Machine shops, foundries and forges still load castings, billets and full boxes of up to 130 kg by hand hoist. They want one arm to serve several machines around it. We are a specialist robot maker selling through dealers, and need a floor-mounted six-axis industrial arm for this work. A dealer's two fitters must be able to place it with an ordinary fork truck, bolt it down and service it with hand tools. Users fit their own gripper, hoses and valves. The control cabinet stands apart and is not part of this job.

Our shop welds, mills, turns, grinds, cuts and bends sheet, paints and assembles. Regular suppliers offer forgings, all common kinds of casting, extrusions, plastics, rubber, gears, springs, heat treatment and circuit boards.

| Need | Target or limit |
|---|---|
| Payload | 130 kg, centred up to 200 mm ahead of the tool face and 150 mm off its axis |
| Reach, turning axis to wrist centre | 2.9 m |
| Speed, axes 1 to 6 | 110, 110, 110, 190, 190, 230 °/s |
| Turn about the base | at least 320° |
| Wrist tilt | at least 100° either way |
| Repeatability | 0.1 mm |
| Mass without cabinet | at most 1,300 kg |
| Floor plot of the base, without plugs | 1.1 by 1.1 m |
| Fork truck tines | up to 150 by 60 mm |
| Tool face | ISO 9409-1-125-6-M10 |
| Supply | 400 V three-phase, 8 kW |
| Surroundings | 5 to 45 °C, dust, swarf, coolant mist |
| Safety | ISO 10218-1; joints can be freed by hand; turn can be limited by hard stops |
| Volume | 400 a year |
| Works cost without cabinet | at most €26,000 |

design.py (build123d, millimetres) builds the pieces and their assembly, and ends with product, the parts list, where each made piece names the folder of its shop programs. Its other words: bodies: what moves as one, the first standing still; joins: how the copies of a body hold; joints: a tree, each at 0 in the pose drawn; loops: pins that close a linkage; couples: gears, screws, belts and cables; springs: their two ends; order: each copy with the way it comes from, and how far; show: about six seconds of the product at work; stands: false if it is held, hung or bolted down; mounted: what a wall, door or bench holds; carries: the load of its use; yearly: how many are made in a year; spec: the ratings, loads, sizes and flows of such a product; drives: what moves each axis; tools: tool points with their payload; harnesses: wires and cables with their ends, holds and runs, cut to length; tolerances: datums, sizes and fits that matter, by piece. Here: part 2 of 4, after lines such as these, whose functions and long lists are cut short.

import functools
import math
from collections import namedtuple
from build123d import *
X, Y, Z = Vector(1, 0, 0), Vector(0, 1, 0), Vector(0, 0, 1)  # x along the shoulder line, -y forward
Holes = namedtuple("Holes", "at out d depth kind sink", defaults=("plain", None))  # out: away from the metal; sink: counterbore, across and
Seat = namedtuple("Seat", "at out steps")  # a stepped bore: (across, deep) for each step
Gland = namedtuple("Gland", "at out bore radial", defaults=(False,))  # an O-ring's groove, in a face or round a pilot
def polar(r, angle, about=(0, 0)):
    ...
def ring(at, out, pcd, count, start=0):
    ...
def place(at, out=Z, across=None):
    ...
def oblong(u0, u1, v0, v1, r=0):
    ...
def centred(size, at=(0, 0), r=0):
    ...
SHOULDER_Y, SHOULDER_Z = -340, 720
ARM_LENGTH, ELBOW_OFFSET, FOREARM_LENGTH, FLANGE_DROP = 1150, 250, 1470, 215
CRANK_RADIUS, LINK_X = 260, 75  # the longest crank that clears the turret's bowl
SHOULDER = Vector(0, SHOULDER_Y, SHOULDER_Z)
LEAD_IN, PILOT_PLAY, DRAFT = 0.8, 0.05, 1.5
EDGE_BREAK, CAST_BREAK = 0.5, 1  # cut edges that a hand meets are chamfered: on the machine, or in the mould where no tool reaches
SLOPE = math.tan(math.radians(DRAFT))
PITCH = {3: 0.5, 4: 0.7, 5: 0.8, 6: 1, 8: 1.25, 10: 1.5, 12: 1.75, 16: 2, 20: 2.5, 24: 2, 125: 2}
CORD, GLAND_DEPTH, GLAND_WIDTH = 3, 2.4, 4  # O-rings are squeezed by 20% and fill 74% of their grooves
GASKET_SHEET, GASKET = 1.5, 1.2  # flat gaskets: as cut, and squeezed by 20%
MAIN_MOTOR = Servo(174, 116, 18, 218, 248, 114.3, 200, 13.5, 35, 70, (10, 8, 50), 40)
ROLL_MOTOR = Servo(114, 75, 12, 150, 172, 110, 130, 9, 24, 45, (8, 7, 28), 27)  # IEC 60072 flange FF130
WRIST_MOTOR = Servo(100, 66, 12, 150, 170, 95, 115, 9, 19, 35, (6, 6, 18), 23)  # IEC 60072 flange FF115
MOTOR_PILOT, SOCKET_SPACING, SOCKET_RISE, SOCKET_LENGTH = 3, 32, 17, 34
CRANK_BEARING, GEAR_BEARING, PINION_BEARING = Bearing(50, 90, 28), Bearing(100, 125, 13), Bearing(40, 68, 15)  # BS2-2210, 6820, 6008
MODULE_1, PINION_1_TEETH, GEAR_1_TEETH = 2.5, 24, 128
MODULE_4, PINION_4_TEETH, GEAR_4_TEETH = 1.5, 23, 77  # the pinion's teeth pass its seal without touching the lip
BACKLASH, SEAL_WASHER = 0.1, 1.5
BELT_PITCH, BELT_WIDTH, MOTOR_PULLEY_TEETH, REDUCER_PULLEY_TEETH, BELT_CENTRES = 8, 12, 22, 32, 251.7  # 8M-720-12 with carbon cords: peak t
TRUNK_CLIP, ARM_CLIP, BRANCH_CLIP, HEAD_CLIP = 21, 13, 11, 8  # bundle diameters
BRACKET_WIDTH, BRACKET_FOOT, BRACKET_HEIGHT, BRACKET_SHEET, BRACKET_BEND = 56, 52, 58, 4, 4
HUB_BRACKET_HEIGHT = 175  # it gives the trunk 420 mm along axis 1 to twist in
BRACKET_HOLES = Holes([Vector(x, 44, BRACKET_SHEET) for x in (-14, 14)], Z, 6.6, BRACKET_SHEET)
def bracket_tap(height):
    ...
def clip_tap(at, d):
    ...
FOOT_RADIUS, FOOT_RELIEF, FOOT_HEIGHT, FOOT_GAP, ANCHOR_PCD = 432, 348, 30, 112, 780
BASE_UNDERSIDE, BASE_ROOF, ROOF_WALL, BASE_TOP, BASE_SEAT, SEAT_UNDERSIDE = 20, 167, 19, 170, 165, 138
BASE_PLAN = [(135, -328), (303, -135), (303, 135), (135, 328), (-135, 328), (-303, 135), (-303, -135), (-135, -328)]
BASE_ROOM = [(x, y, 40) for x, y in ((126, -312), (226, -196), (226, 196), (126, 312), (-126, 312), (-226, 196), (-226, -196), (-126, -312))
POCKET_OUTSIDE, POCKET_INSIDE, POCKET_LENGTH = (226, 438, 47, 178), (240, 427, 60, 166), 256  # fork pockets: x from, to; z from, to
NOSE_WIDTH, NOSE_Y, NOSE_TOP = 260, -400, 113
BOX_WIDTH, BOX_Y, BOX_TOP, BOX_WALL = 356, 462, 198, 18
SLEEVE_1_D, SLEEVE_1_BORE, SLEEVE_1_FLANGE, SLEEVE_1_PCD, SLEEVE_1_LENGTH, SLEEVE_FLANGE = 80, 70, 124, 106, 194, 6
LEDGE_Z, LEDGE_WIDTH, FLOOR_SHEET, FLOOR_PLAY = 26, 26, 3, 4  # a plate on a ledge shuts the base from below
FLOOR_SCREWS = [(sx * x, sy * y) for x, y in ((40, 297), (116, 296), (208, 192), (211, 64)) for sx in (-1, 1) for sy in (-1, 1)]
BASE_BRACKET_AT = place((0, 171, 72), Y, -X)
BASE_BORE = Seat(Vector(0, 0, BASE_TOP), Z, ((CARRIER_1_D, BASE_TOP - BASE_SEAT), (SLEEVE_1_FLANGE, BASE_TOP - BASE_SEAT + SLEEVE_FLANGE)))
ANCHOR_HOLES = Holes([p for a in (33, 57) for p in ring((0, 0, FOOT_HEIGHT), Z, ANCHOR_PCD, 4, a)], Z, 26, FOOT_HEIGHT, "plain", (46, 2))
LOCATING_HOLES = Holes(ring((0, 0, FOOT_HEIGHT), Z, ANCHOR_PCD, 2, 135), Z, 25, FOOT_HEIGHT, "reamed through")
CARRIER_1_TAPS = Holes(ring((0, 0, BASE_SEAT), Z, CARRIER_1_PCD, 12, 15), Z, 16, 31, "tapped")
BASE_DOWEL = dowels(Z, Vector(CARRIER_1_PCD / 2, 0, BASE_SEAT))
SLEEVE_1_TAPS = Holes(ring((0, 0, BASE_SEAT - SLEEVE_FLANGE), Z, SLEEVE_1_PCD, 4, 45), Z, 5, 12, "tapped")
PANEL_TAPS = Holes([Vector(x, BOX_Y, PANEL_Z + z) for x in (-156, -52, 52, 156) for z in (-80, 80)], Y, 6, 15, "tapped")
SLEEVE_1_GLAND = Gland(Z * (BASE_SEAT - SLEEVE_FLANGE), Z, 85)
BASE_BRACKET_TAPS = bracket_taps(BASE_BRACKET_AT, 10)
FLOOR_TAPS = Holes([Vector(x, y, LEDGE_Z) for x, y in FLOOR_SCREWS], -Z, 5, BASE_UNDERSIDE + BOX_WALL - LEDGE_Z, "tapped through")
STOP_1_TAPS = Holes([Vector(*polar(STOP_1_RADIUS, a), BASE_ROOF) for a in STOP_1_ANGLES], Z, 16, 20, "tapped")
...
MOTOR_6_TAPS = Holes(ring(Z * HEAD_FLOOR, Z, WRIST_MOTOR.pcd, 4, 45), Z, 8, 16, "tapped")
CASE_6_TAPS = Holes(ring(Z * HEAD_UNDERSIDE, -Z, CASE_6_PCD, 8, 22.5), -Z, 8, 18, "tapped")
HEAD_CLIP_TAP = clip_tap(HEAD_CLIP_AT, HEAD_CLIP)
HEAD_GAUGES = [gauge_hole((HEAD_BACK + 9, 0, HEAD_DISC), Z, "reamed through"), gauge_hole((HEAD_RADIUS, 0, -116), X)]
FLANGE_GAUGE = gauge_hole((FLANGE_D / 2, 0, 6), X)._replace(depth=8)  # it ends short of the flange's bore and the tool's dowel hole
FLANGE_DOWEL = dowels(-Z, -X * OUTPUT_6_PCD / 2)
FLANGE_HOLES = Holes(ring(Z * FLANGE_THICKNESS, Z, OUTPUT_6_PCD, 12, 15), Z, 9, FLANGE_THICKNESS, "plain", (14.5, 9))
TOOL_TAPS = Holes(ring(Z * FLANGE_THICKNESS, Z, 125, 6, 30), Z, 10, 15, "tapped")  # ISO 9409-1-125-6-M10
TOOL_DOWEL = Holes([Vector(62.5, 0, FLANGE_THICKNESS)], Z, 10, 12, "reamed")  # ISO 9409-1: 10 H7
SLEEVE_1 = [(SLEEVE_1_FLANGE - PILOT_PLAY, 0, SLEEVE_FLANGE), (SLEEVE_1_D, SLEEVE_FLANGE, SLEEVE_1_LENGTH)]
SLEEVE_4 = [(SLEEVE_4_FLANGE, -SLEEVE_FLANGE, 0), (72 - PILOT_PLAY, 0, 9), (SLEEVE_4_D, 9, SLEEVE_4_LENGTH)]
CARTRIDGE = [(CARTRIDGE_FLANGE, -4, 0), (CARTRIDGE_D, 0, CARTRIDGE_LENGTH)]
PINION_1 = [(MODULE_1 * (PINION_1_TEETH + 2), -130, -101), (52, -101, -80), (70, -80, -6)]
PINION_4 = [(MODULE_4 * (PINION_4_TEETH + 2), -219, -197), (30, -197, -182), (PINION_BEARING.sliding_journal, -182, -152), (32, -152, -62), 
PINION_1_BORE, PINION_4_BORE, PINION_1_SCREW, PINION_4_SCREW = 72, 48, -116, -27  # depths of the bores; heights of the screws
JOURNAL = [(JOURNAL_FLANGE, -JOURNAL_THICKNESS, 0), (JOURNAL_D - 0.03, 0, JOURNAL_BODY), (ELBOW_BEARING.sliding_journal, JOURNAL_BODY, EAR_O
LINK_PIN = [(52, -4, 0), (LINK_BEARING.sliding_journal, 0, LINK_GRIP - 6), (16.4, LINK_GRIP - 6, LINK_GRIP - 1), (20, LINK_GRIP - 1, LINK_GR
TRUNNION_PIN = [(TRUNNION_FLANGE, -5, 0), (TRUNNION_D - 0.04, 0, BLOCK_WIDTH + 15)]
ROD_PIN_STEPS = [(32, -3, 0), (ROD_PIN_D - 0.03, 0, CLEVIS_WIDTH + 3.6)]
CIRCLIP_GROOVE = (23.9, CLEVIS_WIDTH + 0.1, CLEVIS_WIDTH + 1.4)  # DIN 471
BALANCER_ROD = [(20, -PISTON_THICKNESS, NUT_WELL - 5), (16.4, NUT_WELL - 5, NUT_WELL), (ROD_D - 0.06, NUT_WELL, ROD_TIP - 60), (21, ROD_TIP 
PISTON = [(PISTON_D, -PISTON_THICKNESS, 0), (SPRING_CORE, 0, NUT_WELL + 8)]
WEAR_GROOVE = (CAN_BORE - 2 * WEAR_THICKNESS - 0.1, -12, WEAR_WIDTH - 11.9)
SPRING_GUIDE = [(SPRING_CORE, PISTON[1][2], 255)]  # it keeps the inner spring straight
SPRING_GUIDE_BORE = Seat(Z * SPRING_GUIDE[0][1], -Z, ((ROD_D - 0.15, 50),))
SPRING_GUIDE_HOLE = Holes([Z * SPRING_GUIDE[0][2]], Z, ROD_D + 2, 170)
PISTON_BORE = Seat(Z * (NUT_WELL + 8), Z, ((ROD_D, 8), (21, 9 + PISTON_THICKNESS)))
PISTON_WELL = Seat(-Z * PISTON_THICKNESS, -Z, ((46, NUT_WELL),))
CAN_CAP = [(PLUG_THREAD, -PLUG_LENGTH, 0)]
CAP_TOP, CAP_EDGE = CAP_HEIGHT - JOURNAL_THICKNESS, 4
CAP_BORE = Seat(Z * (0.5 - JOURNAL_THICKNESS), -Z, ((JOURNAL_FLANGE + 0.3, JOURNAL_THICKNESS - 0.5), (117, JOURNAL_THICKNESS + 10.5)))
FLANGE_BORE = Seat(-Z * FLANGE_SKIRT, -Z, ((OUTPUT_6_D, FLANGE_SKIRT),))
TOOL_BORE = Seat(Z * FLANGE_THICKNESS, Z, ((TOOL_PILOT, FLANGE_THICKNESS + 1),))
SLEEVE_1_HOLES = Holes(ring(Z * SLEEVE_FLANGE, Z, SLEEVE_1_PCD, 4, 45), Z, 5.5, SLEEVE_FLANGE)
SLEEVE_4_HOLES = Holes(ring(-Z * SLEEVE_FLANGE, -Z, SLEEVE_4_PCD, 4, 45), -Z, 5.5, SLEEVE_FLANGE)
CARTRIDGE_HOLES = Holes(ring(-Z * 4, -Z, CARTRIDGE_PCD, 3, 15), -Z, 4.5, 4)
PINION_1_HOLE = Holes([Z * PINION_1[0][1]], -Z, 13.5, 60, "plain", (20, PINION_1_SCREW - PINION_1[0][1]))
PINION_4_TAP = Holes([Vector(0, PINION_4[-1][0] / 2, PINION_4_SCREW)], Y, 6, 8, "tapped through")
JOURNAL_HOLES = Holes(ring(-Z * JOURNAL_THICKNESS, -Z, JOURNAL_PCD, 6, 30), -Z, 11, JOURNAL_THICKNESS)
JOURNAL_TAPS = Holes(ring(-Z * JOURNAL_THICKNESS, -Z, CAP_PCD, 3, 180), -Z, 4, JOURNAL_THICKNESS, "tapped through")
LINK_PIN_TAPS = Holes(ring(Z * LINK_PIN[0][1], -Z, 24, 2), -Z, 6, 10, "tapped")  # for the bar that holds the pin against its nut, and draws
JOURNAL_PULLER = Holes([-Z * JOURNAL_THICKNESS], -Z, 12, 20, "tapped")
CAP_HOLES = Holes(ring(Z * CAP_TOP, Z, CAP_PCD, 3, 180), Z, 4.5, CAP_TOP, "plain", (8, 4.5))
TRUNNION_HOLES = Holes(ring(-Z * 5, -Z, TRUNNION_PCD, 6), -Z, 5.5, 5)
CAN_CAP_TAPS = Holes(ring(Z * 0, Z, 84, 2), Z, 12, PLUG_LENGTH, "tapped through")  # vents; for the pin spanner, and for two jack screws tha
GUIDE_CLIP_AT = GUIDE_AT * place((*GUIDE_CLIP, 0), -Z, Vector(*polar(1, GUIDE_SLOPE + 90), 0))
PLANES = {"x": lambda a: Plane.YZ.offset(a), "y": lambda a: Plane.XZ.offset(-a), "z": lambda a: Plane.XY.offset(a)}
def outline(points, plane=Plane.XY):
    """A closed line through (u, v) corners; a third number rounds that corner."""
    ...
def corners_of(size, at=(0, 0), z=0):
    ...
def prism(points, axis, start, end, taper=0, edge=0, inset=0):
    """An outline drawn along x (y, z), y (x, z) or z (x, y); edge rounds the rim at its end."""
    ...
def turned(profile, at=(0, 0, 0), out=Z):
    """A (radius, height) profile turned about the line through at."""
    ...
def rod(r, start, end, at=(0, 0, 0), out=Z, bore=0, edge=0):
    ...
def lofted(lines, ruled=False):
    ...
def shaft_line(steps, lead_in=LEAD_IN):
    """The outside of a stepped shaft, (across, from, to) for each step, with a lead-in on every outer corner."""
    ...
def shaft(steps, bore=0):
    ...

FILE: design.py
def seat_line(steps):
    line, mouth = [], 0
    for d, depth in steps:
        line += [(d / 2 + LEAD_IN, -mouth), (d / 2, -mouth - LEAD_IN), (d / 2, -depth)]
        mouth = depth
    return line


def drilled_depth(holes):
    """How deep the drill runs at its full diameter."""
    return holes.depth + (2 * PITCH[holes.d] if holes.kind == "tapped" else 1 if holes.kind == "reamed" else 0)


def drill_size(holes):
    return round(holes.d - PITCH[holes.d] + 0.01, 1) if "tapped" in holes.kind else holes.d - 0.3 if "reamed" in holes.kind else holes.d


def gland_section(gland):
    r = gland.bore / 2
    return centred((GLAND_DEPTH, GLAND_WIDTH), (r + GLAND_DEPTH / 2, 0)) if gland.radial else centred((GLAND_WIDTH, GLAND_DEPTH), (r + CORD / 2, -GLAND_DEPTH / 2))


def cut(*features):
    """Sinks seats, glands and holes into the piece that is being built."""
    for feature in features:
        if isinstance(feature, Gland):
            add(turned(gland_section(feature), feature.at, feature.out), mode=Mode.SUBTRACT)
            continue
        if isinstance(feature, Seat):
            line = seat_line(feature.steps)
            add(turned([(0, 0.5), (line[0][0], 0.5), *line, (0, line[-1][1])], feature.at, feature.out), mode=Mode.SUBTRACT)
            continue
        r, core, deep = feature.d / 2, drill_size(feature) / 2, drilled_depth(feature)
        mouth = [(feature.sink[0] / 2, 0.5), (feature.sink[0] / 2, -feature.sink[1]), (r, -feature.sink[1])] if feature.sink else [(r, 0.5)]
        point = core * (0.36 if max(map(abs, feature.out)) > 0.99 else 0.6)  # slanted holes take a drill of 118 degrees
        floor = [(r, -feature.depth), (core, -feature.depth), (core, -deep), (0, -deep - point)] if deep > feature.depth else [(r, -deep - 0.5), (0, -deep - 0.5)]
        hole = turned([(0, 0.5), *mouth, *floor])
        add([place(at, feature.out) * hole for at in feature.at], mode=Mode.SUBTRACT)


def rims(piece, *levels):
    """The outlines of the flat faces at these levels: each is a place and the way out, or a seat that opens there."""
    flats = piece.faces().filter_by(GeomType.PLANE)
    return [face.outer_wire() for at, out, *_ in levels for face in flats if face.normal_at().dot(out) > 0.9999 and abs((face.center() - at).dot(out)) < 0.01]


def break_edges(*outlines):
    """Chamfers these outlines of the piece that is being built."""
    chamfer([edge for line in outlines for edge in line.edges()], EDGE_BREAK)


def break_mouths(holes):
    """Chamfers the rims of these counterbores."""
    r = holes.sink[0] / 2
    cone = turned([(0, EDGE_BREAK), (r + 2 * EDGE_BREAK, EDGE_BREAK), (r - EDGE_BREAK, -2 * EDGE_BREAK), (0, -2 * EDGE_BREAK)])
    add([place(at, holes.out) * cone for at in holes.at], mode=Mode.SUBTRACT)


def toothed(module, teeth, start, end, turn=0):
    """A spur gear of 20 degrees, with a tooth centred at turn."""
    pitch, angle = module * teeth / 2, math.radians(20)
    base, root, tip = pitch * math.cos(angle), pitch - 1.25 * module, pitch + module

    def flank(r, side, k):
        roll = math.acos(min(1, base / r))
        half = (math.pi * module / 2 - BACKLASH) / (2 * pitch) + math.tan(angle) - angle - math.tan(roll) + roll
        return Vector(*polar(r, turn + 360 * k / teeth + side * math.degrees(half)), start)

    low, edges = max(base, root), []
    for k in range(teeth):
        up, down = ([flank(r, side, k) for r in (low, (low + tip) / 2, tip)] for side in (-1, 1))
        edges += [Edge.make_line(flank(root, -1, k), up[0])] if low > root else []
        edges += [Edge.make_three_point_arc(*up), Edge.make_line(up[2], down[2]), Edge.make_three_point_arc(*down[::-1])]
        edges += [Edge.make_line(down[0], flank(root, 1, k))] if low > root else []
        edges.append(Edge.make_line(flank(root, 1, k), flank(root, -1, k + 1)))
    with BuildPart() as gear:
        extrude(Face(Wire(edges)), amount=end - start, dir=Z)
    return gear.part


def keyway(motor, start, end):
    """The hub's keyway for that motor's shaft, toward +x: DIN 6885."""
    return prism(oblong(0, keyway_top(motor), -motor.key[0] / 2, motor.key[0] / 2), "z", start, end)


def keyway_end(motor):
    return -motor.key_at - motor.key[2] / 2 - 1


def keyway_top(motor):
    return motor.shaft / 2 + 0.4 * motor.key[1] + 0.2


# ---- Castings. stock: what the foundry leaves on the faces that are machined
def base_casting(stock=0):
    with BuildPart() as room:
        add(prism(BASE_ROOM, "z", BASE_UNDERSIDE + BOX_WALL, BASE_ROOF - ROOF_WALL, edge=10))
        add([prism(BASE_ROOM, "z", -10, LEDGE_Z - 3), prism(BASE_ROOM, "z", 0, LEDGE_Z - stock, inset=FLOOR_PLAY / 2), prism(BASE_ROOM, "z", 0, 60, inset=LEDGE_WIDTH)])
        add(prism(oblong(13 - NOSE_WIDTH / 2, NOSE_WIDTH / 2 - 13, NOSE_Y + 14, -328, 8), "z", -10, NOSE_TOP - 13, edge=6))
        add(prism(oblong(BOX_WALL - BOX_WIDTH / 2, BOX_WIDTH / 2 - BOX_WALL, BASE_UNDERSIDE + BOX_WALL, BOX_TOP - BOX_WALL, 10), "y", BOX_Y + 10, 252, edge=8))
        add(turned([(SLEEVE_1_BORE / 2, 160), (SLEEVE_1_BORE / 2, SEAT_UNDERSIDE, 10), (92, SEAT_UNDERSIDE, 6), (102, 122, 4), (148, 122, 4), (200, 160)]), mode=Mode.SUBTRACT)
        add(rod(SLEEVE_1_BORE / 2, BASE_ROOF - ROOF_WALL - 5, BASE_TOP + 10))
        add(BASE_BRACKET_AT * prism(oblong(-58, 30, 26, 90, 8), "z", 0, -18, edge=3), mode=Mode.SUBTRACT)
        add([rod(18, -32, 0, at, edge=4) for at in STOP_1_TAPS.at], mode=Mode.SUBTRACT)
    with BuildPart() as base:
        add(turned([(0, 5), (FOOT_RELIEF, 5, 3), (FOOT_RELIEF, -stock), (FOOT_RADIUS + SLOPE * stock, -stock), (FOOT_RADIUS - SLOPE * FOOT_HEIGHT, FOOT_HEIGHT, 4), (0, FOOT_HEIGHT)]))
        Box(2 * FOOT_GAP, 1000, 100, mode=Mode.SUBTRACT)
        Box(1000, 2 * FOOT_GAP, 100, mode=Mode.SUBTRACT)
        add(prism([(*p, 40) for p in BASE_PLAN], "z", BASE_UNDERSIDE, BASE_ROOF, DRAFT, edge=22))
        add(turned([(0, 150), (197, 150), (196, BASE_TOP + stock), (0, BASE_TOP + stock)]))
        add(prism(oblong(-NOSE_WIDTH / 2, NOSE_WIDTH / 2, NOSE_Y, -280, 14), "z", BASE_UNDERSIDE, NOSE_TOP, DRAFT, edge=7))
        box = oblong(-BOX_WIDTH / 2, BOX_WIDTH / 2, BASE_UNDERSIDE, BOX_TOP, 10)
        add([prism(box, "y", BOX_Y - CAST_BREAK, 236, edge=8), prism(box, "y", BOX_Y - CAST_BREAK, BOX_Y + stock, 45)])
        for side in (-1, 1):
            add(prism([(side * x, z, r) for x, z, r in oblong(*POCKET_OUTSIDE, 9)], "y", POCKET_LENGTH / 2, -POCKET_LENGTH / 2, edge=3))
            add(prism([(side * x, z, r) for x, z, r in oblong(*POCKET_INSIDE, 12)], "y", -POCKET_LENGTH, POCKET_LENGTH), mode=Mode.SUBTRACT)
            for end in (-1, 1):  # a web down to the foot, and the way in for the forks
                add(prism(oblong(side * POCKET_INSIDE[0], side * 404, FOOT_HEIGHT - 2, POCKET_OUTSIDE[2] + 2), "y", end * FOOT_GAP, end * (POCKET_LENGTH / 2 - 4)))
                add(prism([(side * x, z, r) for x, z, r in oblong(*POCKET_INSIDE[:2], 100, BOX_TOP)], "y", end * (POCKET_LENGTH / 2 + 1), end * 230), mode=Mode.SUBTRACT)
        add(room.part, mode=Mode.SUBTRACT)
    return base.part


def make_base():
    with BuildPart() as base:
        add(base_casting())
        break_edges(*rims(base.part, (Z * 0, -Z), BASE_BORE))
        cut(BASE_BORE, ANCHOR_HOLES, LOCATING_HOLES, CARRIER_1_TAPS, BASE_DOWEL, SLEEVE_1_TAPS, SLEEVE_1_GLAND, PANEL_TAPS)
        cut(FLOOR_TAPS, STOP_1_TAPS, BASE_GAUGE, BASE_BRACKET_TAPS, BASE_EARTH_TAP, BASE_GREASE, BASE_GREASE_WAY, BASE_TOOLING)
        break_mouths(ANCHOR_HOLES)
    return base.part


def bowl(insets=(0, 0)):
    return lofted([Wire.make_circle(r - inset, Plane((x, 0, z), x_dir=Y, z_dir=Z)) for (x, z, r), inset in zip((BOWL_LOW, BOWL_HIGH), insets)], ruled=True)


def turret_casting(stock=0):
    motor = (MOTOR_1.X, MOTOR_1.Y)
    drum = [(0, CHEEK_INSIDE - stock), (DRUM_RADIUS - CAST_BREAK - stock, CHEEK_INSIDE - stock), (DRUM_RADIUS, CHEEK_INSIDE + CAST_BREAK), (DRUM_RADIUS, CHEEK_OUTSIDE), (0, CHEEK_OUTSIDE)]
    drums = [turned(drum, SHOULDER, side) for side in (-X, X)]
    pad = [(350, TAIL_HIGH[0]), (PAD_REAR, 372, 8), (PAD_REAR - 4, PAD_Z + stock), (PAD_FRONT, PAD_Z + stock)]
    with BuildPart() as room:  # the bowl's inside and the pockets in both cheeks
        add(prism(oblong(-CHEEK_RIM, CHEEK_INSIDE + 2, -500, 500), "z", TURRET_FLOOR, 500))
        add(prism(CHEEK_POCKET, "x", -CHEEK_RIM + 10, CHEEK_WALL - CHEEK_OUTSIDE))
        add(prism(CHEEK_POCKET, "x", CHEEK_OUTSIDE + 10, CHEEK_INSIDE + 2 + CHEEK_WALL))
        add(bowl(BOWL_WALL), mode=Mode.INTERSECT)
    with BuildPart() as turret:
        add(prism(CHEEK_SIDE, "x", -CHEEK_OUTSIDE, CHEEK_OUTSIDE))
        add(bowl(), mode=Mode.INTERSECT)
        fillet(turret.faces().filter_by(Plane.YZ).edges(), 7)
        add(rod(TURRET_RING, TURRET_FOOT - stock, TURRET_FLOOR))
        add(prism(oblong(-STRIKER_WIDTH / 2, STRIKER_WIDTH / 2, TURRET_RING - 12, STRIKER_END, 6), "z", 335, TURRET_FOOT + 6, edge=3))
        add(lofted([outline(plan, PLANES["z"](z)) for z, plan in (TAIL_LOW, TAIL_HIGH)], ruled=True))
        add(prism([(60, TAIL_HIGH[0]), *pad, (PAD_FRONT, DECK_Z, 6), (60, DECK_Z)], "x", BALANCER_X - BLOCK_GAP - BLOCK_WIDTH, BALANCER_X - BLOCK_GAP))
        add(prism(oblong(-CHEEK_RIM, CHEEK_INSIDE + 2, BOWL_LIP, 1000, 45), "y", -600, 100), mode=Mode.SUBTRACT)
        add(room.part, mode=Mode.SUBTRACT)
        add(prism([(PAD_FRONT + 10, 280), (310, 280), *pad], "x", BALANCER_X + BLOCK_GAP, BALANCER_X + BLOCK_GAP + BLOCK_WIDTH))
        trough = [(BLOCK_GAP, 520, 0), (BLOCK_GAP, 372, 40), (BLOCK_GAP - 22, 288, 10)]
        add(prism([(BALANCER_X + u, z, r) for u, z, r in trough] + [(BALANCER_X - u, z, r) for u, z, r in trough[::-1]], "y", 200, 500), mode=Mode.SUBTRACT)
        add(prism(oblong(-60, 60, DECK_Z + 14, 720), "x", 5 - CHEEK_RIM, BALANCER_X - CAN_BAND_RADIUS - 8), mode=Mode.SUBTRACT)  # room for the balancer's nose
        add(drums)
        add(turned([(0, TURRET_FLOOR - 5), (DOME_RADIUS, TURRET_FLOOR - 5), (DOME_RADIUS, DOME_TOP, 16), (90, DOME_TOP, 5), (84, HUB_TOP, 3), (0, HUB_TOP)]))
        add(turned([(0, 283), (42, 283), (56, 300), (56, 360, 20), (84, MOTOR_1.Z - MOTOR_PAD_THICKNESS), (0, MOTOR_1.Z - MOTOR_PAD_THICKNESS)], (*motor, 0)))
        add(prism(centred((MOTOR_PAD, MOTOR_PAD), motor, 12), "z", MOTOR_1.Z - MOTOR_PAD_THICKNESS, MOTOR_1.Z + stock))
        for at, way in zip(STOPS_AT, (1, -1)):  # blocks for the buffers of axis 2
            add(at * prism([(-40, 0), (25, 0, 5), (21, -32, 14), (-52, -70)], "x", -20 * way, 37 * way, edge=4))
        add(prism([(*polar(r, a, (SHOULDER_Y, SHOULDER_Z)), c) for r, a, c in ((180, 236, 0), (220, 238, 6), (220, 250, 0), (180, 250, 0))], "x", CHEEK_INSIDE + 4, 262))
        for turn, start, end in ((1.5, -CHEEK_INSIDE - 46, -CHEEK_INSIDE - 80), (CRANK_LUG_ANGLE, CHEEK_INSIDE + 2, CHEEK_INSIDE + 22)):  # zeroing tabs
            add(Pos(SHOULDER) * Rot(turn, 0, 0) * prism(centred((TAB_SIZE, TAB_SIZE), (0, DRUM_RADIUS + 4), 4), "x", start, end, edge=3))
        add(turned([(0, 200), (DOME_RADIUS - 14, 200), (DOME_RADIUS - 14, DOME_TOP - 14, 5), (82, DOME_TOP - 14), (78, HUB_BORE.at.Z), (0, HUB_BORE.at.Z)]), mode=Mode.SUBTRACT)
        add(rod(38, 286, 450, (*motor, 0), edge=3), mode=Mode.SUBTRACT)
        for side in (-1, 1):
            add(rod(LIFTING_HOLE[2] / 2, 210, 340, (0, *LIFTING_HOLE[:2]), side * X), mode=Mode.SUBTRACT)
            add(prism(centred(CABLE_SLOT[2:], CABLE_SLOT[:2], 12), "x", side * 210, side * 340), mode=Mode.SUBTRACT)
    return turret.part


def make_turret():
    with BuildPart() as turret:
        add(turret_casting())
        break_edges(*rims(turret.part, TURRET_BORE, MOTOR_1_BORE, (Z * PAD_Z, Z)))
        cut(TURRET_BORE, HUB_BORE, MOTOR_1_BORE, *CHEEK_BORES, *CHEEK_TAPS, CASE_1_HOLES, MOTOR_1_TAPS, BLOCK_TAPS, TURRET_DOWEL, PAD_DOWELS, *TURRET_GAUGES, TURRET_USER_TAPS)
        cut(TURRET_BRACKET_TAPS, GUIDE_TAPS, *TURRET_CLIP_TAPS, *BUFFER_TAPS, TURRET_GREASE, TURRET_DRAINS, TURRET_TOOLING)
    return turret.part


def motor_plate_casting(stock=0):
    with BuildPart() as plate:
        add(turned([(0, -stock), (PLATE_D / 2 + SLOPE * stock, -stock), (PLATE_D / 2 - SLOPE * PLATE_THICKNESS, PLATE_THICKNESS, 2), (0, PLATE_THICKNESS)]))
        add(prism(centred((MAIN_MOTOR.frame + 10,) * 2, r=22), "z", PLATE_THICKNESS - 1, PLATE_PAD + stock, DRAFT))
    return plate.part


def make_motor_plate():
    with BuildPart() as plate:
        add(motor_plate_casting())
        break_edges(*rims(plate.part, PLATE_BORE, PLATE_BACK))
        cut(PLATE_BORE, PLATE_BACK, PLATE_HOLES, PLATE_TAPS, PLATE_GREASE)
        break_mouths(PLATE_HOLES)
    return plate.part


def arm_section(row, wall=0):
    """Both side walls lean in from the parting at y = 0."""
    z, near, far, front, rear_near, rear_far, r = row
    near, far, front, rear_near, rear_far, r = near + wall, far - wall, front + wall, rear_near - wall, rear_far - wall, max(r - wall, 8) if wall else r
    lean = SLOPE * min(max(z, 20) / 270, 1)
    return outline([(near - lean * front, front, r), (far + lean * front, front, r), (far, 0, 300), (far - lean * rear_far, rear_far, r), (near + lean * rear_near, rear_near, r), (near, 0, 300)], PLANES["z"](z))


def fork_step(drop=0):
    return prism([(-66 - drop, 1000), (-66 - drop, 945 - drop / 2), (-28 - drop / 2, FORK_DECK - drop, EAR_FILLET + 3), (200, FORK_DECK - drop), (200, 1000)], "x", -98 - drop, 98 + drop, edge=0 if drop else EAR_FILLET)


def lower_arm_casting(stock=0):
    root, stop_y = ARM_ROWS[0], FOLD_STOPS_AT[0].position.Y
    with BuildPart() as room:
        add(lofted([arm_section(row, ARM_WALL) for row in [(-70, *root[1:3], -163, *root[4:]), (*root[:3], -170, *root[4:]), *ARM_ROWS[1:]]]))
        split(bisect_by=PLANES["z"](FORK_DECK + 45), keep=Keep.BOTTOM)
        add(fork_step(14), mode=Mode.SUBTRACT)
        add(turned([(0, -230), (270, -230), (DRUM_RADIUS - 4, LEG_INSIDE), (0, LEG_INSIDE)], out=X), mode=Mode.SUBTRACT)
        add(turned([(0, 62), (55, 62, 8), (60, 110), (0, 110)], out=X), mode=Mode.SUBTRACT)
        add(lofted([outline([(x, -190), (110, -190), (110, y)], PLANES["z"](z)) for x, y, z in ((-35, -40, -80), (50, -125, 90))], ruled=True), mode=Mode.SUBTRACT)
    with BuildPart() as clevis:  # for the balancer's rod
        add(prism([polar(170, ROD_PIN_ANGLE - 26), (*polar(ROD_PIN_RADIUS + 85, ROD_PIN_ANGLE), 35), polar(170, ROD_PIN_ANGLE + 26)], "x", BALANCER_X - CLEVIS_WIDTH / 2 + 2, BALANCER_X + CLEVIS_WIDTH / 2 - 2))
        add(rod(350, -17, 17, X * BALANCER_X, X, bore=DRUM_RADIUS - 2), mode=Mode.SUBTRACT)
        add([rod(22, ROD_EYE_WIDTH / 2 + 0.1 - stock, CLEVIS_WIDTH / 2 + stock, ROD_PIN, side) for side in (-X, X)])
    with BuildPart() as mouth:
        add(prism([(-250, -250), (250, -250), (250, MOUTH_Z), (stop_y - 2, MOUTH_Z, 24), (stop_y - 2, 170, 60), (MOUTH_Y, 110, 60), (MOUTH_Y, ARM_END, 58), *MOUTH_LIP], "x", LEG_INSIDE - 10, 150))
        add(prism([(LEG_INSIDE, -260), (160, -260), (160, MOUTH_Z + 20), (LEG_INSIDE + 75, MOUTH_Z + 20), (LEG_INSIDE, MOUTH_Z - 45, 110)], "y", -260, 260), mode=Mode.INTERSECT)
    with BuildPart() as arm:
        add(rod(DRUM_RADIUS, root[1], root[2], out=X))
        split(bisect_by=PLANES["z"](root[0]), keep=Keep.BOTTOM)
        add(lofted([arm_section(row) for row in ARM_ROWS]))
        add(rod(EAR_RADIUS, -EAR_OUTSIDE - stock, EAR_OUTSIDE + stock, Z * ARM_LENGTH, X))
        add(prism(FORK_WINDOW, "y", -200, 200), mode=Mode.SUBTRACT)
        add(fork_step(), mode=Mode.SUBTRACT)
        add(room.part, mode=Mode.SUBTRACT)
        add(mouth.part, mode=Mode.SUBTRACT)
        add(rod(DRUM_RADIUS - 12, ARM_FACE - stock, -195, out=X))
        add(rod(56, 90, ARM_FAR_FACE + stock, out=X))
        add(clevis.part)
        add(Rot(STOP_LUG_ANGLE, 0, 0) * prism(centred((STOP_WIDTH, 38), (0, STOP_RADIUS), 5), "x", -205, STOP_X - 14, edge=3))
        add(FOLD_STOPS_AT[0] * prism([(-24, 0), (24, 0, 3), (24, -30, 20), (-16, -130), (-24, -110)], "y", -24, 32))
        add(FOLD_STOPS_AT[1] * prism([(-24, 0, 3), (44, 0), (44, -84), (-10, -116)], "x", -23, 23))
        add([turned([(0, -20), (15, -20), (13, 0, 2), (0, 0)], at, Y) for at in ARM_USER_TAPS.at])
    return arm.part

def make_lower_arm():
    with BuildPart() as arm:
        add(lower_arm_casting())
        break_edges(*rims(arm.part, ARM_PILOT, ARM_BEARING_BORE, *EAR_BORES))
        cut(ARM_PILOT, ARM_BEARING_BORE, *EAR_BORES, *EAR_TAPS, ARM_TAPS, ARM_DOWEL, CLEVIS_HOLE, ARM_CLIP_TAP, ARM_EARTH_TAP, ARM_BRACKET_TAPS, *FOLD_TAPS, ARM_GAUGE, ARM_USER_TAPS)
        add(arm_cable_way(), mode=Mode.SUBTRACT)
    return arm.part


def arm_cable_way():
    return ARM_BRACKET_AT * rod(26, -30, 1, (0, -10, 0))


def crank_casting(stock=0):
    heights = sorted({CRANK_OUTSIDE - 1, CRANK_OUTSIDE - 1 + stock})
    rim = [(DRUM_RADIUS - 2.4, x) for x in heights] + [(175, x) for x in heights[::-1]]
    with BuildPart() as crank:
        add(turned([(0, CRANK_INSIDE), (DRUM_RADIUS, CRANK_INSIDE), *rim, (172, CRANK_INSIDE + 16, 8), (137, CRANK_INSIDE + 16, 8),
                    (134, CRANK_OUTSIDE + stock), (76, CRANK_OUTSIDE + stock), (72, CRANK_INSIDE + 22, 10), (0, CRANK_INSIDE + 22)], out=X))
        with BuildPart(mode=Mode.PRIVATE) as lever:
            add(prism([(110, -130), (CRANK_RADIUS + 82, 0, 38), (110, 130)], "x", CRANK_INSIDE, CRANK_BOSS + LEVER_WIDTH - 4, DRAFT))
            add(rod(180, 100, 200, out=X), mode=Mode.SUBTRACT)
        add(lever.part)
        add(turned([(0, CRANK_BOSS - stock), (33, CRANK_BOSS - stock), (34, CRANK_INSIDE), (32, CRANK_BOSS + LEVER_WIDTH + stock), (0, CRANK_BOSS + LEVER_WIDTH + stock)], Y * CRANK_RADIUS, X))
        if stock:
            add(turned([(0, SPIGOT_END - stock), (SPIGOT_BOSS - 1, SPIGOT_END - stock), (SPIGOT_BOSS, CRANK_INSIDE), (0, CRANK_INSIDE)], out=X))
        else:
            add(turned([(0, SPIGOT_END), *shaft_line([(CRANK_BEARING.journal, SPIGOT_END, SPIGOT_SHOULDER), (2 * SPIGOT_BOSS, 0, 0)])[:3], (SPIGOT_BOSS - 0.1, SPIGOT_SHOULDER), (SPIGOT_BOSS, CRANK_INSIDE), (0, CRANK_INSIDE)], out=X))
        for turn, top in CRANK_LUGS:
            add(Rot(turn, 0, 0) * prism([(-34, 178), (34, 178), (14, top, 5), (-14, top, 5)], "x", CRANK_OUTSIDE - 6, 165, edge=3))
    return crank.part


def make_crank():
    with BuildPart() as crank:
        add(crank_casting())
        cut(CRANK_PILOT, CRANK_PIN_BORE, CRANK_TAPS, CRANK_DOWEL, CRANK_TOOLING, CRANK_GAUGE)
    return crank.part


def link_casting(stock=0):
    face, half = EYE_WIDTH / 2 + stock, LINK_DEPTH / 2
    flank = [(EYE_RADIUS - 5, 0), (half, EYE_NECK, 300), (half, ARM_LENGTH - EYE_NECK, 300), (EYE_RADIUS - 5, ARM_LENGTH)]
    with BuildPart() as link:
        add(prism(flank + [(-y, *rest) for y, *rest in flank[::-1]], "x", 0, LINK_WIDTH / 2, DRAFT, edge=4))
        add([turned([(0, 0), (EYE_RADIUS, 0), (EYE_RADIUS - SLOPE * face, face), (0, face)], Z * z, X) for z in (0, ARM_LENGTH)])
        mirror(about=Plane.YZ)
    return link.part


def make_link():
    with BuildPart() as link:
        add(link_casting())
        break_edges(*rims(link.part, *(seats[0] for seats in EYE_BORES)))
        cut(*EYE_BORES[0], *EYE_BORES[1], LINK_TOOLING)
    return link.part


def balancer_can_casting(stock=0):
    bore, band = CAN_BORE / 2, CAN_BAND_RADIUS + stock
    with BuildPart() as can:
        add(turned([(0, CAN_REAR - stock), (CAN_TAIL_RADIUS + 2, CAN_REAR - stock), (CAN_TAIL_RADIUS + 2, CAN_REAR + 26), (CAN_TAIL_RADIUS, CAN_REAR + 32), (CAN_TAIL_RADIUS, CAN_STEP - 22, 10), (CAN_RADIUS, CAN_STEP, 10),
                    (CAN_RADIUS, CAN_BAND), (band, CAN_BAND), (band, CAN_SEAT + 14), (31, CAN_SEAT + 14, 4), (29, CAN_NOSE), *([(29, CAN_NOSE + stock)] if stock else []), (0, CAN_NOSE + stock)]))
        add(rod(25, -TRUNNION_BOSS - stock, TRUNNION_BOSS + stock, out=X))
        add(turned([(0, CAN_REAR - 10), (bore - stock, CAN_REAR - 10), (bore - stock, BORE_END), (bore + 3, BORE_END), (bore + 3, CAN_SEAT, 3), (29, CAN_SEAT, 2), (27, CAN_NOSE - BUSH_BOSS, 3), (0, CAN_NOSE - BUSH_BOSS)]), mode=Mode.SUBTRACT)
    return can.part


def make_balancer_can():
    with BuildPart() as can:
        add(balancer_can_casting())
        cut(CAN_NOSE_BORE, *CAN_TRUNNION_BORES, Seat(Z * CAN_REAR, -Z, ((PLUG_THREAD, PLUG_LENGTH),)))
        add(rod(PLUG_RELIEF[0] / 2, PLUG_LENGTH - PLUG_RELIEF[1], PLUG_LENGTH, Z * CAN_REAR), mode=Mode.SUBTRACT)
    return can.part


def elbow_housing_casting(stock=0):
    inside, back = HOUSING_HALF - HOUSING_WALL, HOUSING_REAR - 4 - HOUSING_WALL
    with BuildPart() as room:  # the cables' chamber, open between the lugs
        add(prism([(GEAR_FLOOR + GEAR_WALL, -100), (SHELF_Y - HOUSING_WALL, -100), (SHELF_Y - HOUSING_WALL, SHELF_Z - HOUSING_WALL, 8), (back, SHELF_Z - HOUSING_WALL, 12), (back, 355, 8), (GEAR_FLOOR + GEAR_WALL, 355, 8)], "x", -inside, inside))
        add(turned([(0, 29), (136, 29, 8), (143, 82, 16), (90, 106), (0, 106)], RING_AT.position, Y))
        add([rod(LUG_RADIUS - 3, LUG_INSIDE, 120, out=side, edge=8) for side in (-X, X)], mode=Mode.SUBTRACT)
        add([prism(LUG_WEB, "x", side * (LUG_INSIDE + 4), side * 120) for side in (-1, 1)], mode=Mode.SUBTRACT)
        add(rod(41, 0, 38, PINION_4_SEAT.at, Y, edge=4), mode=Mode.SUBTRACT)
    with BuildPart() as housing:
        add(prism(HOUSING_SIDE, "x", 0, HOUSING_HALF - 1, edge=8))
        mirror(about=Plane.YZ)
        add(turned([(0, -stock), (HOUSING_DRUM[0][0], -stock), *HOUSING_DRUM[1:], (0, HOUSING_DRUM[-1][1])], RING_AT.position, Y))
        add(prism(centred((ROLL_MOTOR.frame + 4,) * 2, (MOTOR_4.X, MOTOR_4.Z + 1), 10), "y", HOUSING_REAR + stock, -22, edge=4))
        add(room.part, mode=Mode.SUBTRACT)
        add([turned([(0, LUG_INSIDE), (LUG_RADIUS, LUG_INSIDE, 8), (LUG_RADIUS, HOUSING_HALF + stock), (0, HOUSING_HALF + stock)], out=side) for side in (-X, X)])
        add(prism(ELBOW_LEVER, "x", ELBOW_BOSS - LEVER_WIDTH + 4, ELBOW_BOSS - 6))
        add(lofted([outline(section, PLANES["y"](y)) for y, section in ((y, oblong(*sides)) for y, *sides in LEVER_HAUNCH)], ruled=True))
        add(rod(LEVER_RADIUS, ELBOW_BOSS - LEVER_WIDTH - stock, ELBOW_BOSS + stock, Y * CRANK_RADIUS, X))
        add(prism(centred((22, 26), (-32, -112), 5), "z", 398, 430, edge=3))
        add([prism(centred((18, 30), tuple(HOUSING_GAUGE.at[0])[1:], 6), "x", side * 155, side * HOUSING_GAUGE.at[0].X, edge=2) for side in (-1, 1)])  # zeroing bosses
        add(prism(centred((62, 102), tuple(VALVE_PAD)[1:], 8), "x", HOUSING_HALF - 6, VALVE_PAD.X, edge=2))
        add(rod(135, -10, GEAR_FLOOR - HOUSING_FRONT, RING_AT.position, Y, edge=5), mode=Mode.SUBTRACT)
        add(rod(32, -25, 10, MOTOR_4, Y), mode=Mode.SUBTRACT)
    return housing.part


def make_elbow_housing():
    with BuildPart() as housing:
        add(elbow_housing_casting())
        break_edges(*rims(housing.part, HOUSING_BORE, MOTOR_4_BORE, *LUG_BORES, LEVER_BORE, (LEVER_BORE.at - X * LEVER_WIDTH, -X)))
        cut(HOUSING_BORE, SLEEVE_4_SEAT, PINION_4_SEAT, MOTOR_4_BORE, *LUG_BORES, LEVER_BORE)
        cut(RING_TAPS, MOTOR_4_TAPS, MOTOR_4_CABLE_HOLE, ELBOW_BRACKET_TAPS, HOUSING_TOOLING, HOUSING_GAUGE, VALVE_TAPS)
    return housing.part


def reducer_ring_casting(stock=0):
    back = RING_BORE.at.Z - stock if stock else 0
    with BuildPart() as collar:
        add(turned([(0, back), (RING_D / 2 - 1 + SLOPE * (RING_LENGTH - back), back), (RING_D / 2 - 1, RING_LENGTH, 3), (0, RING_LENGTH)]))
        add(shaft([(RING_SPIGOT - RING_PLAY, -5, 10)]))
    return collar.part


def make_reducer_ring():
    r, deep = RING_TOOLING.d / 2, RING_TOOLING.depth
    with BuildPart() as collar:
        add(reducer_ring_casting())
        break_edges(*rims(collar.part, (Z * 0, -Z)))
        cut(RING_BORE, RING_HOLES, CASE_4_TAPS, *RING_GREASE)
        break_mouths(RING_HOLES)
        add([turned([(0, -1), (r, -1), (r, deep), (0, deep + 0.6 * r)], at) for at in RING_TOOLING.at], mode=Mode.SUBTRACT)
    return collar.part


def forearm_casting(stock=0):
    with BuildPart() as forearm:
        add(turned([(0, ROOT_THICKNESS), (RIB_RADIUS + 8, ROOT_THICKNESS), (RIB_RADIUS - 6, ROOT_THICKNESS + 12, 14), (TUBE_ROOT - 2, RIB_END + 12), (0, RIB_END + 12)]))
        with Locations((0, 0, RIB_END)), PolarLocations(ROOT_PCD / 2, ROOT_SCREWS, 9):
            Box(60, RIB_GAP, 2 * RIB_END, mode=Mode.SUBTRACT)
        add(turned([(0, -5 - stock), (ROOT_D / 2, -5 - stock), (ROOT_D / 2, ROOT_THICKNESS, 6), (TUBE_ROOT, ROOT_THICKNESS), (TUBE_TIP, TUBE_LENGTH - 5), (0, TUBE_LENGTH - 5)]))
        square = centred((JOINT_SQUARE,) * 2, r=17)
        add([prism(square, "z", TUBE_LENGTH - CAST_BREAK, TUBE_LENGTH - JOINT_THICKNESS - JOINT_SKIM, edge=4), prism(square, "z", TUBE_LENGTH - CAST_BREAK, TUBE_LENGTH + stock, 45)])
        add(turned([(0, -20), (TUBE_ROOT - TUBE_WALL, -20), (TUBE_TIP - TUBE_WALL - 0.5, TUBE_LENGTH + 20), (0, TUBE_LENGTH + 20)]), mode=Mode.SUBTRACT)
        add(TIP_BRACKET_AT * prism([(-30, 24, 8), (30, 24, 8), (48, 58), (0, 76), (-48, 58)], "z", 0, -TIP_BRACKET_TAPS.depth))
    return forearm.part


def make_forearm():
    with BuildPart() as forearm:
        add(forearm_casting())
        break_edges(*rims(forearm.part, ROOT_PILOT))
        cut(ROOT_PILOT, TIP_PILOT, ROOT_HOLES, ROOT_DOWEL, JOINT_HOLES, TIP_DOWELS, TIP_BRACKET_TAPS, ROOT_GAUGE)
        add(rod(JOINT_SQUARE, -JOINT_SKIM - 1, 0, Z * (TUBE_LENGTH - JOINT_THICKNESS), bore=TUBE_TIP + 3), mode=Mode.SUBTRACT)
    return forearm.part


def wrist_neck(wall=0):
    ends = {WRIST_ROWS[0][0]: wall, WRIST_ROWS[-1][0]: -wall / 2}
    return lofted([outline(oblong(near + wall, far - wall, wall - half, half - wall, r - wall), PLANES["y"](y + ends.get(y, 0))) for y, near, far, half, r in WRIST_ROWS])


def wrist_body_casting(stock=0):
    front, _, _, half, _ = WRIST_ROWS[0]
    hatch = [(y, z, HATCH_FRONT_CORNER if y < HATCH_Y else HATCH_REAR_CORNER) for y, z, _ in centred(HATCH_OPENING, (HATCH_Y, 0))]
    with BuildPart() as motor_room:
        add(wrist_neck(WRIST_WALL))
        split(bisect_by=PLANES["x"](WRIST_SEAT - 3))
        add(prism(hatch, "x", 20, HATCH_X + 10))
        add(prism(centred((WRIST_MOTOR.frame + 2,) * 2, (BELT_CENTRES, 0), 16), "x", -160, WRIST_SEAT + stock), mode=Mode.SUBTRACT)
        add(rod(NECK_HOLE / 2, 520, WRIST_LENGTH + 20, out=Y))
        add(rod(13, -45, 50, (BELT_FLOOR + 8, 168, 0), Vector(0.6, 0.8, 0)))
    with BuildPart() as belt_room:
        add(prism(COVER_SIDE, "x", COVER_JOINT - 10, BELT_FLOOR, inset=COVER_RIM))
        add([rod(15, -25, 0, at, X) for at in CASE_5_TAPS.at], mode=Mode.SUBTRACT)
        add([rod(9 + BELT_TAKE_UP, 0, 25, at, -X) for at in MOTOR_5_SLOTS])
    with BuildPart() as body:
        add(prism(COVER_SIDE, "x", COVER_JOINT - stock, CASE_INSIDE, edge=5))
        add(wrist_neck())
        add(prism([(CASE_INSIDE, front - NECK_FILLET - 1), (CASE_INSIDE, front, NECK_FILLET), (CASE_INSIDE + NECK_FILLET + 1, front), (CASE_INSIDE - 2, front + 2)], "z", -half, half))
        add(prism(centred((JOINT_SQUARE,) * 2, r=17), "y", WRIST_LENGTH + (5 + stock if stock else 0), WRIST_LENGTH - JOINT_THICKNESS, edge=3))
        add([rod(13.5, -JOINT_TAPS.depth, -5, at, Y, edge=3) for at in JOINT_TAPS.at])
        add(place(Y * WRIST_LENGTH, Y) * shaft([(JOINT_SPIGOT - PILOT_PLAY, -5, 5)]))
        add(prism(centred(HATCH_SIZE, (HATCH_Y, 0), 18), "x", 45, HATCH_X + stock))
        add(belt_room.part, mode=Mode.SUBTRACT)
        add([rod(6, GUARD_X - BELT_FLOOR - 2, stock, at, -X) for at in PILLAR_TAPS.at])
        add(motor_room.part, mode=Mode.SUBTRACT)
        add(NECK_CLIP_AT * prism(oblong(-4, 39, -7, 7, 2), "z", 0, -14))
    return body.part


def wrist_rims(casting):
    """The outlines of the cover's joint, the hatch and the flange."""
    return [max(rims(casting, level), key=lambda line: line.length) for level in ((X * COVER_JOINT, -X), (X * HATCH_X, X), (Y * WRIST_LENGTH, Y))]


def make_wrist_body():
    with BuildPart() as body:
        add(wrist_body_casting())
        break_edges(*wrist_rims(body.part))
        cut(WRIST_BORE, CASE_5_TAPS, COVER_TAPS, HATCH_TAPS, JOINT_TAPS, WRIST_DOWELS, PILLAR_TAPS, NECK_CLIP_TAP, WRIST_TOOLING, WRIST_PLUG_TAPS, WRIST_GAUGE)
        with BuildSketch(PLANES["x"](BELT_FLOOR)):  # the motor slides in these to tighten the belt
            with Locations([(p.Y, p.Z) for p in MOTOR_5_SLOTS]):
                SlotCenterToCenter(2 * BELT_TAKE_UP, WRIST_MOTOR.hole)
            with Locations((BELT_CENTRES, 0)):
                SlotCenterToCenter(2 * BELT_TAKE_UP, MOTOR_5_BORE.steps[0][0])
        extrude(amount=WRIST_SEAT - BELT_FLOOR, mode=Mode.SUBTRACT)
    return body.part


def side_cover_casting(stock=0):
    with BuildPart() as cover:
        add(prism(COVER_SIDE, "x", COVER_JOINT + stock, COVER_FACE, DRAFT, edge=16, inset=-SLOPE * stock))
        add(prism(COVER_SIDE, "x", COVER_JOINT + stock, COVER_FACE + COVER_WALL, 2 * DRAFT, edge=5, inset=COVER_RIM - 2 * SLOPE * stock), mode=Mode.SUBTRACT)
    return cover.part


def make_side_cover():
    with BuildPart() as cover:
        add(side_cover_casting())
        break_edges(*rims(cover.part, (X * COVER_JOINT, X)))
        cut(COVER_HOLES)
    return cover.part


def head_casting(stock=0):
    with BuildPart() as room:
        add(rod(HEAD_RADIUS - 11, HEAD_FLOOR - 3, 150, edge=5))
        split(bisect_by=PLANES["x"](HEAD_WALL))
        add(prism(centred((WRIST_MOTOR.frame + 2,) * 2, r=16), "z", HEAD_FLOOR - 10, HEAD_FLOOR + stock), mode=Mode.SUBTRACT)
    with BuildPart() as head:
        add(turned([(0, HEAD_UNDERSIDE - stock), (HEAD_RADIUS - 4, HEAD_UNDERSIDE - stock), (HEAD_RADIUS - 4, HEAD_BAND), (HEAD_RADIUS, HEAD_BAND + 3), (HEAD_RADIUS, 0), (0, 0)]))
        add(turned([(0, HEAD_BACK), (HEAD_DISC, HEAD_BACK, 3), (HEAD_DISC, -88, 40), (HEAD_RADIUS - 4, -5), (0, -5)], out=X))
        add(prism(HEAD_SIDE, "y", -150, 150), mode=Mode.INTERSECT)
        add(room.part, mode=Mode.SUBTRACT)
        add(rod(HEAD_DISC - 10, HEAD_BACK - 10, HEAD_RECESS, out=X, edge=4), mode=Mode.SUBTRACT)
    return head.part


def make_head():
    with BuildPart() as head:
        add(head_casting())
        break_edges(*rims(head.part, HEAD_BORE))
        cut(HEAD_PILOT, CARTRIDGE_SEAT, HEAD_BORE, HEAD_HOLES, HEAD_DOWEL, CARTRIDGE_TAPS, MOTOR_6_TAPS, CASE_6_TAPS, HEAD_CLIP_TAP, *HEAD_GAUGES)
    return head.part


# ---- Turned, milled and cut pieces
def drilled(blank, *features):
    with BuildPart() as piece:
        add(blank)
        cut(*features)
    return piece.part


def make_base_sleeve():
    return drilled(shaft(SLEEVE_1, SLEEVE_1_BORE), SLEEVE_1_HOLES, *mouths(SLEEVE_1, SLEEVE_1_BORE))


def make_forearm_sleeve():
    return drilled(shaft(SLEEVE_4, SLEEVE_4_BORE), SLEEVE_4_HOLES, *mouths(SLEEVE_4, SLEEVE_4_BORE))


def make_cable_cartridge():
    return drilled(shaft(CARTRIDGE, CARTRIDGE_BORE), CARTRIDGE_HOLES, *mouths(CARTRIDGE, CARTRIDGE_BORE))


def mouths(steps, bore):
    """The lead-ins at both ends of a sleeve's bore."""
    return [Seat(Z * z, out, ((bore, 2),)) for z, out in ((steps[0][1], -Z), (steps[-1][2], Z))]


def pinion(steps, module, teeth, motor, depth):
    top = steps[-1][2]
    with BuildPart() as gear:
        add(turned([(0, steps[1][1]), (steps[1][0] / 2, steps[1][1]), *shaft_line(steps[1:])[2:], (0, top)]))
        add(toothed(module, teeth, *steps[0][1:]))
        cut(Seat(Z * top, Z, ((motor.shaft, depth),)))
        add(keyway(motor, keyway_end(motor), top), mode=Mode.SUBTRACT)
    return gear.part


def make_turret_pinion():
    return drilled(pinion(PINION_1, MODULE_1, PINION_1_TEETH, MAIN_MOTOR, PINION_1_BORE), PINION_1_HOLE)


def make_roll_pinion():
    return drilled(pinion(PINION_4, MODULE_4, PINION_4_TEETH, ROLL_MOTOR, PINION_4_BORE), PINION_4_TAP)


def make_elbow_journal():
    return drilled(shaft(JOURNAL), JOURNAL_HOLES, JOURNAL_TAPS, JOURNAL_PULLER)


def make_elbow_cap():
    return drilled(turned([(0, CAP_BORE.at.Z), (CAP_D / 2, CAP_BORE.at.Z), (CAP_D / 2, CAP_TOP, CAP_EDGE), (0, CAP_TOP)]), CAP_BORE, CAP_HOLES)


def make_link_pin():
    return drilled(shaft(LINK_PIN), LINK_PIN_TAPS)


def make_trunnion_block():
    return drilled(prism(BLOCK_SIDE, "z", 0, BLOCK_WIDTH), BLOCK_BORE, BLOCK_PIN_TAPS, BLOCK_HOLES, BLOCK_DOWELS)


def make_trunnion_pin():
    return drilled(shaft(TRUNNION_PIN), TRUNNION_HOLES)


def make_rod_pin():
    with BuildPart() as pin:
        add(shaft(ROD_PIN_STEPS))
        add(rod(20, *CIRCLIP_GROOVE[1:], bore=CIRCLIP_GROOVE[0] / 2), mode=Mode.SUBTRACT)
    return pin.part


def make_balancer_rod():
    return shaft(BALANCER_ROD)

def make_piston():
    with BuildPart() as piston:
        add(shaft(PISTON))
        cut(PISTON_BORE, PISTON_WELL)
        add(rod(CAN_BORE / 2, *WEAR_GROOVE[1:], bore=WEAR_GROOVE[0] / 2), mode=Mode.SUBTRACT)
    return piston.part


def make_spring_guide():
    return drilled(shaft(SPRING_GUIDE), SPRING_GUIDE_BORE, SPRING_GUIDE_HOLE)


def make_can_cap():
    return drilled(shaft(CAN_CAP), CAN_CAP_TAPS)


def make_outer_spring():
    """Both springs are drawn as the room they fill; they are of shot-peened CrSi wire with ground ends"""
    return rod(OUTER_SPRING[0] / 2, 0, SPRING_FITTED, bore=OUTER_SPRING[0] / 2 - OUTER_SPRING[1])


def make_inner_spring():
    return rod(INNER_SPRING[0] / 2, 0, SPRING_FITTED, bore=INNER_SPRING[0] / 2 - INNER_SPRING[1])


def make_tool_flange():
    with BuildPart() as flange:
        add(shaft([(FLANGE_D, -FLANGE_SKIRT, FLANGE_THICKNESS)]))
        cut(FLANGE_BORE, TOOL_BORE, FLANGE_HOLES, TOOL_TAPS, TOOL_DOWEL, FLANGE_DOWEL, FLANGE_GAUGE)
        break_mouths(FLANGE_HOLES)
    return flange.part


def panel_holes():
    """The panel's own screws and the board's spacers; then the tapped holes of the two oblong units, the signal socket, the cell's holder and the earth screw."""
    top = lambda points: [Vector(p.X, p.Y, PANEL_SHEET) for p in points]
    return [Holes(top(Plane(PANEL_AT).to_local_coords(p) for p in PANEL_TAPS.at), Z, 6.6, PANEL_SHEET),
            Holes(top(corners_of(BOARD_SCREWS, BOARD_CENTRE)), Z, 3.4, PANEL_SHEET),
            Holes(top(corners_of(UNIT_SCREWS, POWER_SOCKET) + corners_of(UNIT_SCREWS, RELEASE_UNIT)), Z, 4, PANEL_SHEET, "tapped through"),
            Holes(top(corners_of(SIGNAL_SCREWS, SIGNAL_SOCKET) + corners_of(HOLDER_SCREWS, CELL_CENTRE)), Z, 3, PANEL_SHEET, "tapped through"),
            Holes(top([Vector(*EARTH_STUD)]), Z, 5, PANEL_SHEET, "tapped through")]


def panel_blank():
    with BuildPart() as panel:
        with BuildSketch():
            RectangleRounded(PANEL_WIDTH, PANEL_HEIGHT, 8)
            with Locations(POWER_SOCKET, RELEASE_UNIT):
                RectangleRounded(*UNIT_CUTOUT, 2, mode=Mode.SUBTRACT)
            with Locations(SIGNAL_SOCKET):
                Circle(SIGNAL_CUTOUT / 2, mode=Mode.SUBTRACT)
            with Locations(CELL_CENTRE):
                Circle(HOLDER_D / 2 + 0.25, mode=Mode.SUBTRACT)
        extrude(amount=PANEL_SHEET)
        cut(panel_holes()[0])
    return panel.part


def make_connector_panel():
    with BuildPart() as panel:
        add(panel_blank())
        break_edges(*rims(panel.part, (Z * PANEL_SHEET, Z)))
        cut(*panel_holes()[1:])
    return panel.part


def flat(shape, thickness, screws, hole=5.5, inset=0, opening=None, opening_inset=0):
    """A piece cut from sheet: its outline, its screw holes, and one opening."""
    with BuildPart() as plate:
        add(prism(shape, "z", 0, thickness, inset=inset))
        if opening:
            add(prism(opening, "z", 0, thickness, inset=opening_inset), mode=Mode.SUBTRACT)
        with Locations([(u, v, thickness) for u, v in screws]):
            Hole(hole / 2)
    return plate.part


def make_access_plate():
    return flat(centred(HATCH_SIZE, r=18), HATCH_SHEET, HATCH_SCREWS)


def make_hatch_gasket():
    return flat(centred(HATCH_SIZE, r=18), GASKET_SHEET, HATCH_SCREWS, opening=centred(HATCH_OPENING, r=12))


def make_cover_gasket():
    return flat(COVER_SIDE, GASKET_SHEET, COVER_SCREWS, inset=1, opening=COVER_SIDE, opening_inset=COVER_RIM - 1)


def make_floor_plate():
    return flat(BASE_ROOM, FLOOR_SHEET, FLOOR_SCREWS, inset=FLOOR_PLAY)


def make_floor_gasket():
    return flat(BASE_ROOM, GASKET_SHEET, FLOOR_SCREWS, inset=FLOOR_PLAY, opening=BASE_ROOM, opening_inset=LEDGE_WIDTH)


def make_panel_gasket():
    size = (PANEL_WIDTH, PANEL_HEIGHT)
    return flat(centred(size, r=8), GASKET_SHEET, [(p.X, p.Y) for p in panel_holes()[0].at], 6.6, opening=centred(size, r=26), opening_inset=16)


def make_belt_guard():
    return drilled(flat(GUARD_OUTLINE, GUARD_SHEET, [(p.Y, p.Z) for p in PILLAR_TAPS.at], 4.5, opening=GUARD_OPENING), Holes([Z * GUARD_SHEET], Z, CARTRIDGE_D + 2, GUARD_SHEET))


def nut_bar_blank():
    return prism(NUT_BAR, "z", 0, NUT_BAR_SHEET)


def make_nut_bar():
    return drilled(nut_bar_blank(), NUT_BAR_TAPS)


def make_encoder_board():
    with BuildPart() as board:
        with BuildSketch():
            Rectangle(*BOARD_SIZE)
            with GridLocations(*BOARD_SCREWS, 2, 2):
                Circle(1.6, mode=Mode.SUBTRACT)
        extrude(amount=BOARD_THICKNESS)
    return board.part


def bracket(height):
    t = BRACKET_SHEET
    side = [(0, 0, BRACKET_BEND + t), (BRACKET_FOOT, 0), (BRACKET_FOOT, t), (t, t, BRACKET_BEND), (t, height), (0, height)]
    return drilled(prism(side, "x", -BRACKET_WIDTH / 2, BRACKET_WIDTH / 2), BRACKET_HOLES, bracket_tap(height))


def make_cable_bracket():
    return bracket(BRACKET_HEIGHT)


def make_hub_bracket():
    return bracket(HUB_BRACKET_HEIGHT)


def guide_blank():
    return drilled(prism(GUIDE_OUTLINE, "z", 0, BRACKET_SHEET), Holes([Plane(GUIDE_AT).to_local_coords(p) for p in GUIDE_TAPS.at], Z, 6.6, BRACKET_SHEET))


def guide_tap():
    return clip_tap(GUIDE_AT.inverse() * GUIDE_CLIP_AT, ARM_CLIP)._replace(depth=BRACKET_SHEET, kind="tapped through")


def make_cable_guide():
    return drilled(guide_blank(), guide_tap())


# ---- Bought: servo motors. The flange's face is z = 0, the shaft points to -z, the sockets lie toward -y
def rotor_line(m, gap=0):
    """Shaft, magnets, brake disc and encoder hub."""
    r, run = m.shaft / 2 + 2 + gap / 10, [(m.frame * 0.26, m.flange + 16, m.body - 62), (m.frame * 0.3, m.body - 34, m.body - 28), (m.frame * 0.16, m.body + 4, m.body + 8)]
    return [(r, -MOTOR_PILOT - gap), *(p for big, a, b in run for p in ((r, a - gap), (big + gap, a - gap), (big + gap, b + gap), (r, b + gap))), (0, m.body + 8 + gap)]


def socket_mouth(m, side):
    """side: -1 for power and brake, 1 for the encoder."""
    return Vector(-side * SOCKET_SPACING / 2, 3 - m.frame / 2 - SOCKET_RISE, m.body + 10 - SOCKET_LENGTH)


def servo_case(m):
    h = m.frame / 2 - 3
    eighth = [(h, 0.26 * h), (h - 3, 0.3 * h), (h - 3, 0.38 * h), (h, 0.42 * h), (h, 0.6 * h), (0.72 * h, 0.62 * h)]
    quarter = eighth + [(v, u) for u, v in eighth[::-1]]
    with BuildPart() as case:
        add(prism(centred((m.frame,) * 2), "z", 0, m.flange))
        Cylinder(m.corner, 4 * m.flange, mode=Mode.INTERSECT)
        add(shaft([(m.pilot - 0.03, -MOTOR_PILOT, 2)]))
        add(prism([tuple(Vector(*p).rotate(Axis.Z, turn))[:2] for turn in (0, 90, 180, 270) for p in quarter], "z", m.flange, m.body - 24))
        with BuildSketch(Plane.XY.offset(m.body - 24)):  # the brake's shield
            RegularPolygon(h - 1, 8, major_radius=False, rotation=22.5)
        extrude(amount=24)
        chamfer(case.faces().sort_by(Axis.Z)[-1].edges(), 4)
        add(turned([(0, m.body), (0.74 * h, m.body), (0.7 * h, m.length, 9), (0, m.length)]))  # the encoder's cap and its screws
        add([rod(0.11 * h, m.body - 2, m.length - 10, at, edge=1.5) for at in ring((0, 0, 0), Z, 1.56 * h, 4, 45)])
        for side, r in ((-1, 13 if m.frame > 150 else 10.5), (1, 10.5 if m.frame > 150 else 8)):
            mouth = socket_mouth(m, side)
            add(rod(r, 0, SOCKET_LENGTH, mouth, edge=2))
            add(prism(centred((2 * r + 2, 20), (mouth.X, m.body - 8), 3), "y", 12 - h, mouth.Y - r - 1, edge=2))
            add(rod(0.7 * r, r, r + 12, (mouth.X, mouth.Y, m.body - 8), -Y, edge=1.5))  # the cap of the angled socket's swivel
            add(prism(centred((0.46 * h, 0.5 * h), (0, m.body - 26 - 0.25 * h), 3), "x", side * (h - 2), side * (h + 0.025 * h), edge=1))  # the terminals' lid
        add(turned([(0, -MOTOR_PILOT - 0.5), *rotor_line(m, 0.5)]), mode=Mode.SUBTRACT)
        cut(Holes(ring((0, 0, 0), -Z, m.pcd, 4, 45), -Z, m.hole, m.flange))
    return case.part


def servo_key(m):
    width, height, length = m.key
    with BuildPart() as key:
        with BuildSketch(Plane.YZ.offset(m.shaft / 2 - 0.6 * height)):
            with Locations((0, -m.key_at)):
                SlotOverall(length, width, rotation=90)
        extrude(amount=height)
    return key.part
